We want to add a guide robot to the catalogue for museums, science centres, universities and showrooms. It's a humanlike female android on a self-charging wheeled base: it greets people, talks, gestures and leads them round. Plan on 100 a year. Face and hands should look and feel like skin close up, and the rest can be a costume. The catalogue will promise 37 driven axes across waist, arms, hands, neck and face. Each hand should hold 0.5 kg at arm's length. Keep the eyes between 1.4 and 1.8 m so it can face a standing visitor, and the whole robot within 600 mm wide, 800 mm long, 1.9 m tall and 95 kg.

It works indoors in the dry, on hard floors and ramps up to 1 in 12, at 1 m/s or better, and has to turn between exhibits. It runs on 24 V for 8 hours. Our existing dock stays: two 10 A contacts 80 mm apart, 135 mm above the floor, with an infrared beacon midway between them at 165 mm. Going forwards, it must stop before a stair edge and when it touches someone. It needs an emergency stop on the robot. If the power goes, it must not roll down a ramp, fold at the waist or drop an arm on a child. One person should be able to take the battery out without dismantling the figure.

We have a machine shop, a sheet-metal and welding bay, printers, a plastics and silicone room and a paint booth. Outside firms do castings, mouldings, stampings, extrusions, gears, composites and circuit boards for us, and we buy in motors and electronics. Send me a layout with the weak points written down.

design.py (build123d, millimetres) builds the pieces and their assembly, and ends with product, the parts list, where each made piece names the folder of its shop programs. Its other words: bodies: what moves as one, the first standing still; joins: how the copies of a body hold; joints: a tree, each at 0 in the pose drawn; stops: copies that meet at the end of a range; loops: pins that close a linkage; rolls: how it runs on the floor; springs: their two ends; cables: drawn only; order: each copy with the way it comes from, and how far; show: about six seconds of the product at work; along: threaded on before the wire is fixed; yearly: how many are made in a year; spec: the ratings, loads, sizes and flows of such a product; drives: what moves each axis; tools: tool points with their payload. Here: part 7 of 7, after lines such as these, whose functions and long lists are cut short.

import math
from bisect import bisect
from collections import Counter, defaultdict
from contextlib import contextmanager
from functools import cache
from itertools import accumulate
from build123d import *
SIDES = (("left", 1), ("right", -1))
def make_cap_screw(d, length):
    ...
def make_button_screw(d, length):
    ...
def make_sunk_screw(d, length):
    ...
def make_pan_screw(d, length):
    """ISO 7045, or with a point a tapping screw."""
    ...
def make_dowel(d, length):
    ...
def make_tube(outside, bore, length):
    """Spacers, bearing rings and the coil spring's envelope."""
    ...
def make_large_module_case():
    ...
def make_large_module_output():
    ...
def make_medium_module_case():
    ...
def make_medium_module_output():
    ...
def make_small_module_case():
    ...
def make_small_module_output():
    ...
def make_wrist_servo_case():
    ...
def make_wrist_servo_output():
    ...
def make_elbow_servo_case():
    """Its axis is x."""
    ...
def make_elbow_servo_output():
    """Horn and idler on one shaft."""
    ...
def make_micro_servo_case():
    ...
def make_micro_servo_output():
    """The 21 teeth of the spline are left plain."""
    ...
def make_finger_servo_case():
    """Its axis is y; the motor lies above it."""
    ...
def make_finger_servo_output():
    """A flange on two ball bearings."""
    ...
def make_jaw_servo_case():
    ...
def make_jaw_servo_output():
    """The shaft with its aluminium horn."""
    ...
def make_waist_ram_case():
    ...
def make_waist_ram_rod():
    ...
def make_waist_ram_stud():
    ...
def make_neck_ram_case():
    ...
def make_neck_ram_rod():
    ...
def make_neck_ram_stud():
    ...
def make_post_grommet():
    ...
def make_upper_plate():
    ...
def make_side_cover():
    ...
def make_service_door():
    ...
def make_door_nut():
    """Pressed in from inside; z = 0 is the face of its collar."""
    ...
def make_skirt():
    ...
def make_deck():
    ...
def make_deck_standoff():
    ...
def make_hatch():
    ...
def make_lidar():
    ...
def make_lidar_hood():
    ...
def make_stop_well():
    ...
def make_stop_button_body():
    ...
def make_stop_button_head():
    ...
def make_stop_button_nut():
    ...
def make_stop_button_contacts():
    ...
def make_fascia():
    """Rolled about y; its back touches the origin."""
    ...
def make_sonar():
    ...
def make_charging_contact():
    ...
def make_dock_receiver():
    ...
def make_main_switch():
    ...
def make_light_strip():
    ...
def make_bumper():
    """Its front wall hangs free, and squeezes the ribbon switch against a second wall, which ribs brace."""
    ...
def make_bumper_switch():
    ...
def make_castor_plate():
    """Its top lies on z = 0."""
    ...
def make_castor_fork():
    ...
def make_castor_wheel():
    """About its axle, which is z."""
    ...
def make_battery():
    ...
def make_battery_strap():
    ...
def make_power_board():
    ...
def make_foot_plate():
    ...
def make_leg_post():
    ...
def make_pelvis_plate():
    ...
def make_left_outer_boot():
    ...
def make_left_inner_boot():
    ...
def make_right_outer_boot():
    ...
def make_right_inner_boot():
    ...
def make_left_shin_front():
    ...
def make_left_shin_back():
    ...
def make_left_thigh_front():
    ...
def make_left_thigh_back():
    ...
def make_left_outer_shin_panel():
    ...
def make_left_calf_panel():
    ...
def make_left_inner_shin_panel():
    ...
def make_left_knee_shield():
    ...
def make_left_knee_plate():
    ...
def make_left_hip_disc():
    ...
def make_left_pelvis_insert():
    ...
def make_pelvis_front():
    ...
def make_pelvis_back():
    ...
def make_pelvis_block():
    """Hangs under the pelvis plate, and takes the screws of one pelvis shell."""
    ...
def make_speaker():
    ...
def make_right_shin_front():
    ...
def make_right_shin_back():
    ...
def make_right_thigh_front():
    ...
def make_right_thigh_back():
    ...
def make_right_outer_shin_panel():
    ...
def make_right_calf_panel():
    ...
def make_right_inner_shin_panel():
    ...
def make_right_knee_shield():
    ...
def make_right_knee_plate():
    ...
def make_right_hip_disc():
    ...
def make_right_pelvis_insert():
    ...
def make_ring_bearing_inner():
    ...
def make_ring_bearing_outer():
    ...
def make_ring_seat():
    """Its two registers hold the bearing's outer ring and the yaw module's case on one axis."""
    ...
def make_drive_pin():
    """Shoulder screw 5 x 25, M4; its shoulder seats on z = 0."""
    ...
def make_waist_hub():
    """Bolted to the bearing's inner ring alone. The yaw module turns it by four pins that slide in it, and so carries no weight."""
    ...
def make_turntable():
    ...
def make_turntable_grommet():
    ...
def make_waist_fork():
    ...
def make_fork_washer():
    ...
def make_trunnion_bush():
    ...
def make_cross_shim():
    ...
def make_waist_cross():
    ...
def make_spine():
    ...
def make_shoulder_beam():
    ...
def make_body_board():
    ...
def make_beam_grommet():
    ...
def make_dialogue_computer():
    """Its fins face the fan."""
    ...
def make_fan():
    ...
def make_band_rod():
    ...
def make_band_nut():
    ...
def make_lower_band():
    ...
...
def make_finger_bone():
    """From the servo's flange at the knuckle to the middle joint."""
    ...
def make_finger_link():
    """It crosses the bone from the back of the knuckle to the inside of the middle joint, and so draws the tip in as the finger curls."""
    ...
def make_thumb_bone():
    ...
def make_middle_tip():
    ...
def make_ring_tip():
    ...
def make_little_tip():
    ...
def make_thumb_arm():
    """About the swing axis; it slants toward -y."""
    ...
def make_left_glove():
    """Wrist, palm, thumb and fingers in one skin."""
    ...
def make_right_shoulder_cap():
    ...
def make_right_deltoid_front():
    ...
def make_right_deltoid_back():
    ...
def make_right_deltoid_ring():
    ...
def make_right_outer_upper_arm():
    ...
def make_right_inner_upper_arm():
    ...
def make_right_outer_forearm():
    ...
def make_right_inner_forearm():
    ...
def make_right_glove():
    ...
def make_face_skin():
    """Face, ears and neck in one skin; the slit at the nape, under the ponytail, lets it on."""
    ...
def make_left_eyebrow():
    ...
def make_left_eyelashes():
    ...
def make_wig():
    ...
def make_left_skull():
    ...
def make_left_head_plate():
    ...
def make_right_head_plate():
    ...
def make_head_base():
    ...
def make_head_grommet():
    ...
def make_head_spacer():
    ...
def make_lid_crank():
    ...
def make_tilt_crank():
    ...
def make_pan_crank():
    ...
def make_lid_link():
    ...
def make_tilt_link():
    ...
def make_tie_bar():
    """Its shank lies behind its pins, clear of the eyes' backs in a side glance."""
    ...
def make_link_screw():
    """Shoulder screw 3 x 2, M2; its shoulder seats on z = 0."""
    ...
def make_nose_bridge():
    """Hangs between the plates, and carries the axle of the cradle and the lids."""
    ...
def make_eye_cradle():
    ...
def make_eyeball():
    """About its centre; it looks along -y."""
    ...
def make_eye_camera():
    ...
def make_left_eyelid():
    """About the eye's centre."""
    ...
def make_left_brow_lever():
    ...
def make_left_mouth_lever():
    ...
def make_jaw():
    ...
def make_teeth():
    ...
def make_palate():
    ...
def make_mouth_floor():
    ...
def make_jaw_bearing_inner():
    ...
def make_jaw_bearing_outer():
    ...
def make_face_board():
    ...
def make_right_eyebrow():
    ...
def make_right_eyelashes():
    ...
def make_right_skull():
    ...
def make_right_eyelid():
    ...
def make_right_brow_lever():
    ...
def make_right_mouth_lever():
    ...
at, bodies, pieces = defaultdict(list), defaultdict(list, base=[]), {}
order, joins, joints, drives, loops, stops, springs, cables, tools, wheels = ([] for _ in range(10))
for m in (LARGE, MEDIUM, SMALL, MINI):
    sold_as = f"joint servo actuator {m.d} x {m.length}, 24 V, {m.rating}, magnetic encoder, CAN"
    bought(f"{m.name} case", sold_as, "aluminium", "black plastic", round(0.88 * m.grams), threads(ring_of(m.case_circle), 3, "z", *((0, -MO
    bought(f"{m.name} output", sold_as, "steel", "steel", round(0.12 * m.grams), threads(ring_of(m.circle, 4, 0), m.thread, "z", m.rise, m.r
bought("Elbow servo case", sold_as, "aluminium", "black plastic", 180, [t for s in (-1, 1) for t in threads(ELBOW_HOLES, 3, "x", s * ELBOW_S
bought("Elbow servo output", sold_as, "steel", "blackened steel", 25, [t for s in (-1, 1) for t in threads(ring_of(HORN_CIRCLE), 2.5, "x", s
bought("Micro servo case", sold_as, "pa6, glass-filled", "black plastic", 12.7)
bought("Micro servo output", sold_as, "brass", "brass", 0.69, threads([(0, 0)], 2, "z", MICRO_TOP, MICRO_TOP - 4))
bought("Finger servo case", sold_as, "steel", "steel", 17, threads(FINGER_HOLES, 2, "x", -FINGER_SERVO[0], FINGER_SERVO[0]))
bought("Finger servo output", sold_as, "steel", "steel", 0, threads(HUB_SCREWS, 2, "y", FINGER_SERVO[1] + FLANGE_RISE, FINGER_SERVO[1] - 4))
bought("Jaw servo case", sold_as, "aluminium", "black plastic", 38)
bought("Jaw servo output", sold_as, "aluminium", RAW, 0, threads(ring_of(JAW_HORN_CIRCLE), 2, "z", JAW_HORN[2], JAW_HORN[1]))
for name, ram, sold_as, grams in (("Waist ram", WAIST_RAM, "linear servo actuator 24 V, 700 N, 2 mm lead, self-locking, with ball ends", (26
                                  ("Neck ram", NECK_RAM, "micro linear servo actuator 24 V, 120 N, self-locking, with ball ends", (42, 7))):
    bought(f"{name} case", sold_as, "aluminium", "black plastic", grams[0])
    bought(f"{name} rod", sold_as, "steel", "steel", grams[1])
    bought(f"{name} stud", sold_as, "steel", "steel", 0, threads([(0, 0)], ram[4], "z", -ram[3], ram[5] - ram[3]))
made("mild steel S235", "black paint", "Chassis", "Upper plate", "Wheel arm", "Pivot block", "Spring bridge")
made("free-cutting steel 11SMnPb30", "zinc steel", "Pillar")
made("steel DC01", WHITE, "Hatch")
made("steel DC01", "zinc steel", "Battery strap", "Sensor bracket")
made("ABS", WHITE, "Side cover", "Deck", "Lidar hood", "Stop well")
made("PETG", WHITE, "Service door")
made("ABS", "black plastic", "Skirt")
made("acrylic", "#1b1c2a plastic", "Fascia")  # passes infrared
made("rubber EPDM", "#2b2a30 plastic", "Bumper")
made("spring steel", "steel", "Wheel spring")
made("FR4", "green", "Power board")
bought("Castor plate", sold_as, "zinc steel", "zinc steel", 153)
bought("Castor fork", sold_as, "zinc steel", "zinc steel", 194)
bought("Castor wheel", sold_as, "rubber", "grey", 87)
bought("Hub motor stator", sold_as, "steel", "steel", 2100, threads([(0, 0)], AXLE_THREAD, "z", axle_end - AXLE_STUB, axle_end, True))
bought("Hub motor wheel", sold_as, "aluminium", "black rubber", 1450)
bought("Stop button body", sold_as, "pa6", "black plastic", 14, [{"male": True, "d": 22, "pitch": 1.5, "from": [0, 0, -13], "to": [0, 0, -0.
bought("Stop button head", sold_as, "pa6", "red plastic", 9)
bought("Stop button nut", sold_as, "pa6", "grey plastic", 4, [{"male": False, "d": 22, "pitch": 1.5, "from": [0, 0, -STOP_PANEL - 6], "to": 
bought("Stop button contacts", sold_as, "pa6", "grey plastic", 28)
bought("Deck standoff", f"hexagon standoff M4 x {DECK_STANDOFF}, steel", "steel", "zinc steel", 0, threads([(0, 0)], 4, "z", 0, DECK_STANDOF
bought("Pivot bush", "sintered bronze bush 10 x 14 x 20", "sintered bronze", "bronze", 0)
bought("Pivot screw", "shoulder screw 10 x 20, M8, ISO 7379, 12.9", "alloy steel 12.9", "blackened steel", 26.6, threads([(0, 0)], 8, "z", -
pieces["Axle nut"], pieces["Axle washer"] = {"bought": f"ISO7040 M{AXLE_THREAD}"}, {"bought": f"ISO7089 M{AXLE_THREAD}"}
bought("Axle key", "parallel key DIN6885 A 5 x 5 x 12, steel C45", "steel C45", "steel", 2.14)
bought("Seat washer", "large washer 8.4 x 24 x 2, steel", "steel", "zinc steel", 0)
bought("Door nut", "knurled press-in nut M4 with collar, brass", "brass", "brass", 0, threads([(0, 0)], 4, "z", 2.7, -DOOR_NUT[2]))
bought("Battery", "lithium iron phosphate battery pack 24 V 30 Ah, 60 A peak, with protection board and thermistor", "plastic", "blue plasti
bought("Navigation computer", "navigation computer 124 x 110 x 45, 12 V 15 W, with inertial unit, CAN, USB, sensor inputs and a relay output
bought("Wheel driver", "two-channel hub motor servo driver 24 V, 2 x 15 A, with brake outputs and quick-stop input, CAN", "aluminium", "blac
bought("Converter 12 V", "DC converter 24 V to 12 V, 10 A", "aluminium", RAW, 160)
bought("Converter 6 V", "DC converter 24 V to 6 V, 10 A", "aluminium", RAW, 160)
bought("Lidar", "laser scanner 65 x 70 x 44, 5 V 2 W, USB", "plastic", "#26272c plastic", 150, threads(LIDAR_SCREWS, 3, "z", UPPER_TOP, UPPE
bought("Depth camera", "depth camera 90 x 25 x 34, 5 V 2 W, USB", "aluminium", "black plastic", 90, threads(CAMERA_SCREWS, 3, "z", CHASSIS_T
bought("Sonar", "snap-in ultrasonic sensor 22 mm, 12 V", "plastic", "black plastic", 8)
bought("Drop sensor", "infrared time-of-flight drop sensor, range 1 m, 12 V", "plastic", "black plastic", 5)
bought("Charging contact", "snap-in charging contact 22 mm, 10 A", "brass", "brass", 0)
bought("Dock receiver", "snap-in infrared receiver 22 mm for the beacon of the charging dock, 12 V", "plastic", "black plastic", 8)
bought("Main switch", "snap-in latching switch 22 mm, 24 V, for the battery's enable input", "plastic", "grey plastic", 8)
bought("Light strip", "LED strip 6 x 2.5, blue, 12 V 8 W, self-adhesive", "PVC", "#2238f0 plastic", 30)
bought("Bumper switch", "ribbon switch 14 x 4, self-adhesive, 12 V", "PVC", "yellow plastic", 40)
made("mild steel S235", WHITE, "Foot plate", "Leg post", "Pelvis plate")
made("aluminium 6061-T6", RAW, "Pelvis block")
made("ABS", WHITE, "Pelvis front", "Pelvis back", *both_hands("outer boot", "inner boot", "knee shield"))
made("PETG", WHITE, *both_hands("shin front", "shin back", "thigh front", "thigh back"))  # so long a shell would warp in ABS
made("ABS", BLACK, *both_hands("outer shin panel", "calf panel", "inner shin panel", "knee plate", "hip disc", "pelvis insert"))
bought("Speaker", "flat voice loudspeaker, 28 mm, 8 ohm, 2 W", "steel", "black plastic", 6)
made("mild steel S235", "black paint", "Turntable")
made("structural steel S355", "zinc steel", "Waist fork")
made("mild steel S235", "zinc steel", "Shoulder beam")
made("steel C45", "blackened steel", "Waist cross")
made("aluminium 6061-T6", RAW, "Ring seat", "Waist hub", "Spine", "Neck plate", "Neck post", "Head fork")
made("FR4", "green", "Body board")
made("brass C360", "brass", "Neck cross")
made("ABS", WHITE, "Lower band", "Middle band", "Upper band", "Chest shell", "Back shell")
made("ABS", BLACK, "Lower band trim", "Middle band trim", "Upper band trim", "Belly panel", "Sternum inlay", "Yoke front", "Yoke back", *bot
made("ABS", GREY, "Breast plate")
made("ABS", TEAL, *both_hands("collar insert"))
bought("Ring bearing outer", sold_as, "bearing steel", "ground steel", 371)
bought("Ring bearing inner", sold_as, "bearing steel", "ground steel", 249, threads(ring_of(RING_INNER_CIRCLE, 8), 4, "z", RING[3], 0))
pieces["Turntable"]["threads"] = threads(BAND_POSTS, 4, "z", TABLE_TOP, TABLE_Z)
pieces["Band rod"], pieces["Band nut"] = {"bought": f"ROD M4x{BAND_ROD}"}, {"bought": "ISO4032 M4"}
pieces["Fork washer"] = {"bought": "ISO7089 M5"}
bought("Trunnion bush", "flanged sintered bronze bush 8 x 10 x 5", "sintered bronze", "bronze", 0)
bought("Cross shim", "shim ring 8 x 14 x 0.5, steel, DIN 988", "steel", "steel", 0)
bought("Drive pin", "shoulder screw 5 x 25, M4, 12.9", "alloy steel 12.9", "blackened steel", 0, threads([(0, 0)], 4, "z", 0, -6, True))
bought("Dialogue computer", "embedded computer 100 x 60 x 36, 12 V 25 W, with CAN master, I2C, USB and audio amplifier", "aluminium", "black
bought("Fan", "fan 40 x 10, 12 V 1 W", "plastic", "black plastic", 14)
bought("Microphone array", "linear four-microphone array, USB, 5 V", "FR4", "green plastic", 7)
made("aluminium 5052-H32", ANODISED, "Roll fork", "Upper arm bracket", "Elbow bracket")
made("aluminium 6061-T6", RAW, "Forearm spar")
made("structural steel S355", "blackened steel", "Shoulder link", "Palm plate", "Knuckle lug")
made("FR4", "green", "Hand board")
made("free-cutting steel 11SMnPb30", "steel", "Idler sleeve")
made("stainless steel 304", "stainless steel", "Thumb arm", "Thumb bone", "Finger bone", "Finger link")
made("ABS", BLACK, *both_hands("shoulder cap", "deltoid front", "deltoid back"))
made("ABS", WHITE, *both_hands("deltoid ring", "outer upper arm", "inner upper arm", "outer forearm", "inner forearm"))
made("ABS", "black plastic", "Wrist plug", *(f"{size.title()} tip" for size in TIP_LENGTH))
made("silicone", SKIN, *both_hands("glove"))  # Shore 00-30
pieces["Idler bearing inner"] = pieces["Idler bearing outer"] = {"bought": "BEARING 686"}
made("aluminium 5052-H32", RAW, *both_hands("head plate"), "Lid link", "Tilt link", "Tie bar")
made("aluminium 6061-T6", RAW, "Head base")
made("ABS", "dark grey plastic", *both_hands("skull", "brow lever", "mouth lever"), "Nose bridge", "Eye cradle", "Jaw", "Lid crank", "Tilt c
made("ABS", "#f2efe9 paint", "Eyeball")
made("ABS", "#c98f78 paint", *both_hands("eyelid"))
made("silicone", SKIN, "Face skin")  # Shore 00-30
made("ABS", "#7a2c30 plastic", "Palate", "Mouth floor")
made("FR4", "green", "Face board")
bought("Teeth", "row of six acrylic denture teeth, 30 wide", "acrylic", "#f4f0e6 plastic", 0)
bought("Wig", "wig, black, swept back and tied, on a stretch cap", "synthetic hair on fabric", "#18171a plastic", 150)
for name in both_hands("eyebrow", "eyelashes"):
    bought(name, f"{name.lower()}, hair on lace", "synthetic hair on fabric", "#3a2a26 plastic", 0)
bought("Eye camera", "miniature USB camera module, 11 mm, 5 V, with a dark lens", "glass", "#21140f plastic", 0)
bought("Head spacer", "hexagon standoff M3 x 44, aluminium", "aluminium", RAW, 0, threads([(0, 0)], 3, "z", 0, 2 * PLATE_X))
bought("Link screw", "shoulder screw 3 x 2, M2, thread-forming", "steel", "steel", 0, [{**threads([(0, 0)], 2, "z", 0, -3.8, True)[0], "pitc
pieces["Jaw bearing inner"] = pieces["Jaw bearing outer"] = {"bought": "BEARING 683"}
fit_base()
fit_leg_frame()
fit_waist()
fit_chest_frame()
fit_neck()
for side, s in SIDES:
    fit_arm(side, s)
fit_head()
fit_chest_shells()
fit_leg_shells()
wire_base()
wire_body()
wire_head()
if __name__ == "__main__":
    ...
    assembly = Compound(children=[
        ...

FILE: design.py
        at["Power board"][0] * make_power_board(),  # Power board-1
        *[place * make_cap_screw(3, 16) for place in at["Cap screw M3x16"]],  # Cap screw M3x16
        at["Battery strap"][0] * make_battery_strap(),  # Battery strap-1
        *[place * make_cap_screw(5, 8) for place in at["Cap screw M5x8"]],  # Cap screw M5x8
        at["Side cover"][0] * make_side_cover(),  # Side cover-1
        at["Battery"][0] * make_battery(),  # Battery-1
        *[place * make_tube(10, 5.3, 15) for place in at["Spacer 10x5.3x15"]],  # Spacer 10x5.3x15
        *[place * make_cap_screw(5, 20) for place in at["Cap screw M5x20"]],  # Cap screw M5x20
        at["Skirt"][0] * make_skirt(),  # Skirt-1
        at["Bumper"][0] * make_bumper(),  # Bumper-1
        at["Bumper switch"][0] * make_bumper_switch(),  # Bumper switch-1
        *[place * make_button_screw(5, 12) for place in at["Button screw M5x12"]],  # Button screw M5x12
        *[place * make_castor_plate() for place in at["Castor plate"]],  # Castor plate
        *[place * make_castor_fork() for place in at["Castor fork"]],  # Castor fork
        *[place * make_castor_wheel() for place in at["Castor wheel"]],  # Castor wheel
        at["Light strip"][0] * make_light_strip(),  # Light strip-1
        at["Fascia"][0] * make_fascia(),  # Fascia-1
        *[place * make_door_nut() for place in at["Door nut"]],  # Door nut
        at["Service door"][0] * make_service_door(),  # Service door-1
        *[place * make_button_screw(4, 10) for place in at["Button screw M4x10"]],  # Button screw M4x10
        *[place * make_sonar() for place in at["Sonar"]],  # Sonar
        *[place * make_charging_contact() for place in at["Charging contact"]],  # Charging contact
        at["Dock receiver"][0] * make_dock_receiver(),  # Dock receiver-1
        at["Main switch"][0] * make_main_switch(),  # Main switch-1
        at["Upper plate"][0] * make_upper_plate(),  # Upper plate-1
        *[place * make_post_grommet() for place in at["Post grommet"]],  # Post grommet
        *[place * make_deck_standoff() for place in at["Deck standoff"]],  # Deck standoff
        at["Lidar"][0] * make_lidar(),  # Lidar-1
        *[place * make_cap_screw(3, 14) for place in at["Cap screw M3x14"]],  # Cap screw M3x14
        at["Lidar hood"][0] * make_lidar_hood(),  # Lidar hood-1
        *[place * make_pan_screw(2.9, 16) for place in at["Tapping screw 2.9x16"]],  # Tapping screw 2.9x16
        *[place * make_tube(10, 4.3, 5) for place in at["Spacer 10x4.3x5"]],  # Spacer 10x4.3x5
        *[place * make_tube(10, 4.3, 3) for place in at["Spacer 10x4.3x3"]],  # Spacer 10x4.3x3
        at["Deck"][0] * make_deck(),  # Deck-1
        at["Stop well"][0] * make_stop_well(),  # Stop well-1
        *[place * make_stop_button_body() for place in at["Stop button body"]],  # Stop button body
        *[place * make_stop_button_head() for place in at["Stop button head"]],  # Stop button head
        *[place * make_stop_button_nut() for place in at["Stop button nut"]],  # Stop button nut
        *[place * make_stop_button_contacts() for place in at["Stop button contacts"]],  # Stop button contacts
        *[place * make_button_screw(4, 16) for place in at["Button screw M4x16"]],  # Button screw M4x16
        at["Hatch"][0] * make_hatch(),  # Hatch-1
        *[place * make_tube(20, 6.4, 10) for place in at["Spacer 20x6.4x10"]],  # Spacer 20x6.4x10
        at["Foot plate"][0] * make_foot_plate(),  # Foot plate-1
        *[place * make_leg_post() for place in at["Leg post"]],  # Leg post
        at["Pelvis plate"][0] * make_pelvis_plate(),  # Pelvis plate-1
        *[place * make_sunk_screw(6, 25) for place in at["Countersunk screw M6x25"]],  # Countersunk screw M6x25
        *[place * make_pelvis_block() for place in at["Pelvis block"]],  # Pelvis block
        *[place * make_cap_screw(4, 20) for place in at["Cap screw M4x20"]],  # Cap screw M4x20
        at["Ring seat"][0] * make_ring_seat(),  # Ring seat-1
        *[place * make_large_module_case() for place in at["Large module case"]],  # Large module case
        *[place * make_large_module_output() for place in at["Large module output"]],  # Large module output
        *[place * make_sunk_screw(3, 14) for place in at["Countersunk screw M3x14"]],  # Countersunk screw M3x14
        at["Ring bearing outer"][0] * make_ring_bearing_outer(),  # Ring bearing outer-1
        at["Ring bearing inner"][0] * make_ring_bearing_inner(),  # Ring bearing inner-1
        at["Waist hub"][0] * make_waist_hub(),  # Waist hub-1
        *[place * make_drive_pin() for place in at["Drive pin"]],  # Drive pin
        at["Turntable"][0] * make_turntable(),  # Turntable-1
        *[place * make_turntable_grommet() for place in at["Turntable grommet"]],  # Turntable grommet
        *[place * make_dowel(3, 8) for place in at["Dowel 3x8"]],  # Dowel 3x8
        *[place * make_waist_ram_case() for place in at["Waist ram case"]],  # Waist ram case
        *[place * make_waist_ram_rod() for place in at["Waist ram rod"]],  # Waist ram rod
        *[place * make_waist_ram_stud() for place in at["Waist ram stud"]],  # Waist ram stud
        *[place * make_cap_screw(5, 12) for place in at["Cap screw M5x12"]],  # Cap screw M5x12
        *[place * make_sunk_screw(4, 35) for place in at["Countersunk screw M4x35"]],  # Countersunk screw M4x35
        *[place * make_waist_fork() for place in at["Waist fork"]],  # Waist fork
        *[place * make_fork_washer() for place in at["Fork washer"]],  # Fork washer
        *[place * make_cap_screw(5, 10) for place in at["Cap screw M5x10"]],  # Cap screw M5x10
        *[place * make_trunnion_bush() for place in at["Trunnion bush"]],  # Trunnion bush
        at["Waist cross"][0] * make_waist_cross(),  # Waist cross-1
        *[place * make_cross_shim() for place in at["Cross shim"]],  # Cross shim
        *[place * make_dowel(8, 20) for place in at["Dowel 8x20"]],  # Dowel 8x20
        at["Spine"][0] * make_spine(),  # Spine-1
        *[place * make_cap_screw(5, 16) for place in at["Cap screw M5x16"]],  # Cap screw M5x16
        *[place * make_band_rod() for place in at["Band rod"]],  # Band rod
        at["Lower band"][0] * make_lower_band(),  # Lower band-1
        at["Lower band trim"][0] * make_lower_band_trim(),  # Lower band trim-1
        at["Middle band"][0] * make_middle_band(),  # Middle band-1
        at["Middle band trim"][0] * make_middle_band_trim(),  # Middle band trim-1
        at["Upper band"][0] * make_upper_band(),  # Upper band-1
        at["Upper band trim"][0] * make_upper_band_trim(),  # Upper band trim-1
        at["Belly panel"][0] * make_belly_panel(),  # Belly panel-1
        *[place * make_band_nut() for place in at["Band nut"]],  # Band nut
        at["Shoulder beam"][0] * make_shoulder_beam(),  # Shoulder beam-1
        *[place * make_beam_grommet() for place in at["Beam grommet"]],  # Beam grommet
        *[place * make_small_module_case() for place in at["Small module case"]],  # Small module case
        *[place * make_small_module_output() for place in at["Small module output"]],  # Small module output
        *[place * make_cap_screw(3, 10) for place in at["Cap screw M3x10"]],  # Cap screw M3x10
        *[place * make_sunk_screw(3, 10) for place in at["Countersunk screw M3x10"]],  # Countersunk screw M3x10
        *[place * make_tube(6, 3.2, 5) for place in at["Spacer 6x3.2x5"]],  # Spacer 6x3.2x5
        at["Body board"][0] * make_body_board(),  # Body board-1
        at["Fan"][0] * make_fan(),  # Fan-1
        at["Neck plate"][0] * make_neck_plate(),  # Neck plate-1
        *[place * make_neck_ram_case() for place in at["Neck ram case"]],  # Neck ram case
        *[place * make_neck_ram_rod() for place in at["Neck ram rod"]],  # Neck ram rod
        *[place * make_neck_ram_stud() for place in at["Neck ram stud"]],  # Neck ram stud
        *[place * make_sunk_screw(3, 8) for place in at["Countersunk screw M3x8"]],  # Countersunk screw M3x8
        *[place * make_sunk_screw(3, 6) for place in at["Countersunk screw M3x6"]],  # Countersunk screw M3x6
        at["Neck post"][0] * make_neck_post(),  # Neck post-1
        at["Neck cross"][0] * make_neck_cross(),  # Neck cross-1
        *[place * make_dowel(4, 8) for place in at["Dowel 4x8"]],  # Dowel 4x8
        at["Head fork"][0] * make_head_fork(),  # Head fork-1
        *[place * make_pan_screw(2.9, 13) for place in at["Tapping screw 2.9x13"]],  # Tapping screw 2.9x13
        at["Dialogue computer"][0] * make_dialogue_computer(),  # Dialogue computer-1
        *[place * make_cap_screw(4, 50) for place in at["Cap screw M4x50"]],  # Cap screw M4x50
        *[place * make_shoulder_link() for place in at["Shoulder link"]],  # Shoulder link
        *[place * make_cap_screw(4, 10) for place in at["Cap screw M4x10"]],  # Cap screw M4x10
        *[place * make_medium_module_case() for place in at["Medium module case"]],  # Medium module case
        *[place * make_medium_module_output() for place in at["Medium module output"]],  # Medium module output
        *[place * make_roll_fork() for place in at["Roll fork"]],  # Roll fork
        *[place * make_idler_bearing_outer() for place in at["Idler bearing outer"]],  # Idler bearing outer
        *[place * make_idler_bearing_inner() for place in at["Idler bearing inner"]],  # Idler bearing inner
        *[place * make_idler_sleeve() for place in at["Idler sleeve"]],  # Idler sleeve
        at["Left deltoid back"][0] * make_left_deltoid_back(),  # Left deltoid back-1
        at["Left deltoid front"][0] * make_left_deltoid_front(),  # Left deltoid front-1
        at["Left deltoid ring"][0] * make_left_deltoid_ring(),  # Left deltoid ring-1
        *[place * make_upper_arm_bracket() for place in at["Upper arm bracket"]],  # Upper arm bracket
        *[place * make_cap_screw(3, 8) for place in at["Cap screw M3x8"]],  # Cap screw M3x8
        *[place * make_elbow_servo_case() for place in at["Elbow servo case"]],  # Elbow servo case
        *[place * make_elbow_servo_output() for place in at["Elbow servo output"]],  # Elbow servo output
        *[place * make_elbow_bracket() for place in at["Elbow bracket"]],  # Elbow bracket
        *[place * make_wrist_servo_case() for place in at["Wrist servo case"]],  # Wrist servo case
        *[place * make_wrist_servo_output() for place in at["Wrist servo output"]],  # Wrist servo output
        *[place * make_button_screw(2.5, 6) for place in at["Button screw M2.5x6"]],  # Button screw M2.5x6
        *[place * make_forearm_spar() for place in at["Forearm spar"]],  # Forearm spar
        *[place * make_cap_screw(3, 12) for place in at["Cap screw M3x12"]],  # Cap screw M3x12
        *[place * make_tube(5, 2.7, 5) for place in at["Spacer 5x2.7x5"]],  # Spacer 5x2.7x5
        *[place * make_hand_board() for place in at["Hand board"]],  # Hand board
        *[place * make_button_screw(2.5, 10) for place in at["Button screw M2.5x10"]],  # Button screw M2.5x10
        *[place * make_palm_plate() for place in at["Palm plate"]],  # Palm plate
        *[place * make_wrist_plug() for place in at["Wrist plug"]],  # Wrist plug
        *[place * make_finger_servo_case() for place in at["Finger servo case"]],  # Finger servo case
        *[place * make_finger_servo_output() for place in at["Finger servo output"]],  # Finger servo output
        *[place * make_thumb_arm() for place in at["Thumb arm"]],  # Thumb arm
        *[place * make_thumb_bone() for place in at["Thumb bone"]],  # Thumb bone
        *[place * make_knuckle_lug() for place in at["Knuckle lug"]],  # Knuckle lug
        *[place * make_dowel(2, 4) for place in at["Dowel 2x4"]],  # Dowel 2x4
        *[place * make_dowel(2, 8) for place in at["Dowel 2x8"]],  # Dowel 2x8
        *[place * make_pan_screw(2, 5) for place in at["Pan screw M2x5"]],  # Pan screw M2x5
        *[place * make_finger_bone() for place in at["Finger bone"]],  # Finger bone
        *[place * make_finger_link() for place in at["Finger link"]],  # Finger link
        *[place * make_ring_tip() for place in at["Ring tip"]],  # Ring tip
        *[place * make_middle_tip() for place in at["Middle tip"]],  # Middle tip
        *[place * make_little_tip() for place in at["Little tip"]],  # Little tip
        at["Left glove"][0] * make_left_glove(),  # Left glove-1
        *[place * make_button_screw(3, 6) for place in at["Button screw M3x6"]],  # Button screw M3x6
        at["Left inner upper arm"][0] * make_left_inner_upper_arm(),  # Left inner upper arm-1
        at["Left outer upper arm"][0] * make_left_outer_upper_arm(),  # Left outer upper arm-1
        *[place * make_pan_screw(2.2, 9.5) for place in at["Tapping screw 2.2x9.5"]],  # Tapping screw 2.2x9.5
        at["Left inner forearm"][0] * make_left_inner_forearm(),  # Left inner forearm-1
        at["Left outer forearm"][0] * make_left_outer_forearm(),  # Left outer forearm-1
        at["Left shoulder cap"][0] * make_left_shoulder_cap(),  # Left shoulder cap-1
        at["Right deltoid back"][0] * make_right_deltoid_back(),  # Right deltoid back-1
        at["Right deltoid front"][0] * make_right_deltoid_front(),  # Right deltoid front-1
        at["Right deltoid ring"][0] * make_right_deltoid_ring(),  # Right deltoid ring-1
        at["Right glove"][0] * make_right_glove(),  # Right glove-1
        at["Right inner upper arm"][0] * make_right_inner_upper_arm(),  # Right inner upper arm-1
        at["Right outer upper arm"][0] * make_right_outer_upper_arm(),  # Right outer upper arm-1
        at["Right inner forearm"][0] * make_right_inner_forearm(),  # Right inner forearm-1
        at["Right outer forearm"][0] * make_right_outer_forearm(),  # Right outer forearm-1
        at["Right shoulder cap"][0] * make_right_shoulder_cap(),  # Right shoulder cap-1
        at["Chest shell"][0] * make_chest_shell(),  # Chest shell-1
        at["Microphone array"][0] * make_microphone_array(),  # Microphone array-1
        *[place * make_pan_screw(2.2, 6.5) for place in at["Tapping screw 2.2x6.5"]],  # Tapping screw 2.2x6.5
        at["Breast plate"][0] * make_breast_plate(),  # Breast plate-1
        at["Sternum inlay"][0] * make_sternum_inlay(),  # Sternum inlay-1
        at["Left chest vent"][0] * make_left_chest_vent(),  # Left chest vent-1
        at["Right chest vent"][0] * make_right_chest_vent(),  # Right chest vent-1
        at["Yoke front"][0] * make_yoke_front(),  # Yoke front-1
        at["Left collar insert"][0] * make_left_collar_insert(),  # Left collar insert-1
        at["Right collar insert"][0] * make_right_collar_insert(),  # Right collar insert-1
        at["Back shell"][0] * make_back_shell(),  # Back shell-1
        at["Yoke back"][0] * make_yoke_back(),  # Yoke back-1
        *[place * make_pan_screw(3.5, 50) for place in at["Tapping screw 3.5x50"]],  # Tapping screw 3.5x50
        *[place * make_tube(7, 4.2, 39) for place in at["Spacer 7x4.2x39"]],  # Spacer 7x4.2x39
        at["Left inner boot"][0] * make_left_inner_boot(),  # Left inner boot-1
        at["Left outer boot"][0] * make_left_outer_boot(),  # Left outer boot-1
        *[place * make_pan_screw(3.5, 55) for place in at["Tapping screw 3.5x55"]],  # Tapping screw 3.5x55
        at["Right inner boot"][0] * make_right_inner_boot(),  # Right inner boot-1
        at["Right outer boot"][0] * make_right_outer_boot(),  # Right outer boot-1
        at["Left shin front"][0] * make_left_shin_front(),  # Left shin front-1
        at["Left shin back"][0] * make_left_shin_back(),  # Left shin back-1
        at["Left outer shin panel"][0] * make_left_outer_shin_panel(),  # Left outer shin panel-1
        at["Left calf panel"][0] * make_left_calf_panel(),  # Left calf panel-1
        at["Left inner shin panel"][0] * make_left_inner_shin_panel(),  # Left inner shin panel-1
        at["Left thigh front"][0] * make_left_thigh_front(),  # Left thigh front-1
        at["Left thigh back"][0] * make_left_thigh_back(),  # Left thigh back-1
        at["Left knee shield"][0] * make_left_knee_shield(),  # Left knee shield-1
        at["Left knee plate"][0] * make_left_knee_plate(),  # Left knee plate-1
        at["Right shin front"][0] * make_right_shin_front(),  # Right shin front-1
        at["Right shin back"][0] * make_right_shin_back(),  # Right shin back-1
        at["Right outer shin panel"][0] * make_right_outer_shin_panel(),  # Right outer shin panel-1
        at["Right calf panel"][0] * make_right_calf_panel(),  # Right calf panel-1
        at["Right inner shin panel"][0] * make_right_inner_shin_panel(),  # Right inner shin panel-1
        at["Right thigh front"][0] * make_right_thigh_front(),  # Right thigh front-1
        at["Right thigh back"][0] * make_right_thigh_back(),  # Right thigh back-1
        at["Right knee shield"][0] * make_right_knee_shield(),  # Right knee shield-1
        at["Right knee plate"][0] * make_right_knee_plate(),  # Right knee plate-1
        at["Pelvis front"][0] * make_pelvis_front(),  # Pelvis front-1
        *[place * make_speaker() for place in at["Speaker"]],  # Speaker
        at["Left pelvis insert"][0] * make_left_pelvis_insert(),  # Left pelvis insert-1
        at["Right pelvis insert"][0] * make_right_pelvis_insert(),  # Right pelvis insert-1
        at["Pelvis back"][0] * make_pelvis_back(),  # Pelvis back-1
        *[place * make_button_screw(4, 25) for place in at["Button screw M4x25"]],  # Button screw M4x25
        at["Left hip disc"][0] * make_left_hip_disc(),  # Left hip disc-1
        at["Right hip disc"][0] * make_right_hip_disc(),  # Right hip disc-1
        at["Head base"][0] * make_head_base(),  # Head base-1
        at["Head grommet"][0] * make_head_grommet(),  # Head grommet-1
        at["Left head plate"][0] * make_left_head_plate(),  # Left head plate-1
        at["Face board"][0] * make_face_board(),  # Face board-1
        at["Right head plate"][0] * make_right_head_plate(),  # Right head plate-1
        *[place * make_head_spacer() for place in at["Head spacer"]],  # Head spacer
        at["Nose bridge"][0] * make_nose_bridge(),  # Nose bridge-1
        at["Eye cradle"][0] * make_eye_cradle(),  # Eye cradle-1
        *[place * make_micro_servo_case() for place in at["Micro servo case"]],  # Micro servo case
        *[place * make_micro_servo_output() for place in at["Micro servo output"]],  # Micro servo output
        at["Pan crank"][0] * make_pan_crank(),  # Pan crank-1
        *[place * make_dowel(3, 16) for place in at["Dowel 3x16"]],  # Dowel 3x16
        *[place * make_eyeball() for place in at["Eyeball"]],  # Eyeball
        *[place * make_eye_camera() for place in at["Eye camera"]],  # Eye camera
        at["Left eyelid"][0] * make_left_eyelid(),  # Left eyelid-1
        *[place * make_dowel(2, 16) for place in at["Dowel 2x16"]],  # Dowel 2x16
        at["Right eyelid"][0] * make_right_eyelid(),  # Right eyelid-1
        at["Tie bar"][0] * make_tie_bar(),  # Tie bar-1
        *[place * make_link_screw() for place in at["Link screw"]],  # Link screw
        at["Jaw servo case"][0] * make_jaw_servo_case(),  # Jaw servo case-1
        at["Jaw servo output"][0] * make_jaw_servo_output(),  # Jaw servo output-1
        at["Jaw"][0] * make_jaw(),  # Jaw-1
        at["Jaw bearing outer"][0] * make_jaw_bearing_outer(),  # Jaw bearing outer-1
        at["Jaw bearing inner"][0] * make_jaw_bearing_inner(),  # Jaw bearing inner-1
        *[place * make_pan_screw(2, 8) for place in at["Pan screw M2x8"]],  # Pan screw M2x8
        at["Spacer 4.2x3.1x11"][0] * make_tube(4.2, 3.1, 11),  # Spacer 4.2x3.1x11-1
        at["Button screw M3x18"][0] * make_button_screw(3, 18),  # Button screw M3x18-1
        *[place * make_lid_crank() for place in at["Lid crank"]],  # Lid crank
        *[place * make_lid_link() for place in at["Lid link"]],  # Lid link

        at["Left brow lever"][0] * make_left_brow_lever(),  # Left brow lever-1
        at["Left mouth lever"][0] * make_left_mouth_lever(),  # Left mouth lever-1
        at["Tilt crank"][0] * make_tilt_crank(),  # Tilt crank-1
        at["Tilt link"][0] * make_tilt_link(),  # Tilt link-1
        at["Right brow lever"][0] * make_right_brow_lever(),  # Right brow lever-1
        at["Right mouth lever"][0] * make_right_mouth_lever(),  # Right mouth lever-1
        at["Left skull"][0] * make_left_skull(),  # Left skull-1
        at["Right skull"][0] * make_right_skull(),  # Right skull-1
        at["Palate"][0] * make_palate(),  # Palate-1
        at["Mouth floor"][0] * make_mouth_floor(),  # Mouth floor-1
        *[place * make_teeth() for place in at["Teeth"]],  # Teeth
        at["Face skin"][0] * make_face_skin(),  # Face skin-1
        at["Left eyebrow"][0] * make_left_eyebrow(),  # Left eyebrow-1
        at["Right eyebrow"][0] * make_right_eyebrow(),  # Right eyebrow-1
        at["Left eyelashes"][0] * make_left_eyelashes(),  # Left eyelashes-1
        at["Right eyelashes"][0] * make_right_eyelashes(),  # Right eyelashes-1
        at["Wig"][0] * make_wig(),  # Wig-1
    ])


def arm_pose(side, pitch=0, roll=0, twist=0, elbow=0, wrist=0):
    moves = {"shoulder pitch": pitch, "shoulder roll": roll, "arm twist": twist, "elbow": elbow, "forearm twist": wrist}
    return {f"{side} {joint}": angle for joint, angle in moves.items()}


def look(yaw=0, pitch=0, roll=0, pan=0, tilt=0, lids=0, jaw=0, smile=0):
    return {"neck yaw": yaw, "neck pitch": pitch, "neck roll": roll, "eye pan": pan, "eye tilt": tilt, "jaw": jaw,
            **{f"{side} {joint}": angle for side, _ in SIDES for joint, angle in (("eyelid", lids), ("brow", smile), ("mouth corner", smile))}}


def stance(yaw=0, pitch=0, roll=0):
    return {"waist yaw": yaw, "waist pitch": pitch, "waist roll": roll}


product = {
    "name": "Android guide robot",
    "yearly": 100,
    "pieces": pieces,
    "bodies": dict(bodies),
    "joins": joins,
    "joints": joints,
    "loops": loops,
    "stops": stops,
    "springs": springs,
    "drives": drives,
    "tools": tools,
    "rolls": {"along": [0, -1, 0], "wheels": wheels},
    # Battery, 24 V 30 Ah, 60 A peak: to the power board, where each branch has its fuse. The main switch wakes the battery. The charging contacts
    #   (10 A, fuse 15) are dead until the navigation computer, led in by the dock receiver, closes the charge relay.
    # The two stop buttons, with two contacts each in series (fuse 2), drop the relays of wheels and body. The springs of the brakes in both hub
    #   motors, waist and neck yaw, and the shoulders, twists and elbows of both arms then apply them, as they do with the main switch off or the battery flat; the rams and fingers lock themselves.
    #   Wheels, 24 V, 30 A peak, fuse 30: the wheel driver feeds each hub motor, its encoder and its brake by one cable; the bumper switch is on its
    #     quick-stop input.
    #   Body, 24 V, held to 20 A by the drives' current limits, fuse 20: up the left post to the body board, which gives fused 24 V and CAN to the waist
    #     yaw, the four rams, the neck yaw and each arm. Every drive has its own driver, encoder and brake output. Each arm's chain ends at its hand
    #     board, which makes 6 V, 3 A for six finger servos and passes CAN on.
    #   Head, 6 V, 10 A, from its converter (fuse 5) behind the body relay: up the left post to the face board, whose PCA9685 pulses the nine face servos.
    # 12 V, 10 A, from its converter (fuse 7.5), not stopped: the navigation computer (lidar, depth camera, eight sonars, four drop sensors, dock
    #   receiver, light strip, CAN to the wheel driver), and up the right post, beside the Ethernet, the dialogue computer (CAN to the body board,
    #   I2C to the face board, USB to each eye camera and the microphones, speakers, fan).
    "cables": cables,
    "order": order,
    "show": [  # drawn without the controller's limit on the arms: in the first move the robot rolls while its right hand ends 80 past the bumper
        {"move": {"roll": 100, **stance(pitch=12), **look(pitch=6, lids=30, tilt=10), **arm_pose("right", 30, 10, 0, 45, 30)}, "seconds": 1.6},
        {"move": {**stance(roll=4), **look(roll=-6, jaw=5, smile=4), **arm_pose("right", 70, 22, -20, 90, 60)}, "seconds": 1.5},
        {"move": {**look(roll=4, smile=4), **arm_pose("right", 70, 22, 15, 90, 60), **arm_pose("left", 15, 15, 10, 15, 20)}, "seconds": 1},
        {"move": {**stance(yaw=25), **look(yaw=28, pan=15, jaw=5), **arm_pose("left", 45, 50, 35, 30, 60), **arm_pose("right", 25, 8, 0, 80, 20)}, "seconds": 1.9},
    ],
    "spec": {"size": [542, 681, 1700], "grams": 84000, "volts": 24, "run_hours": 8},
}
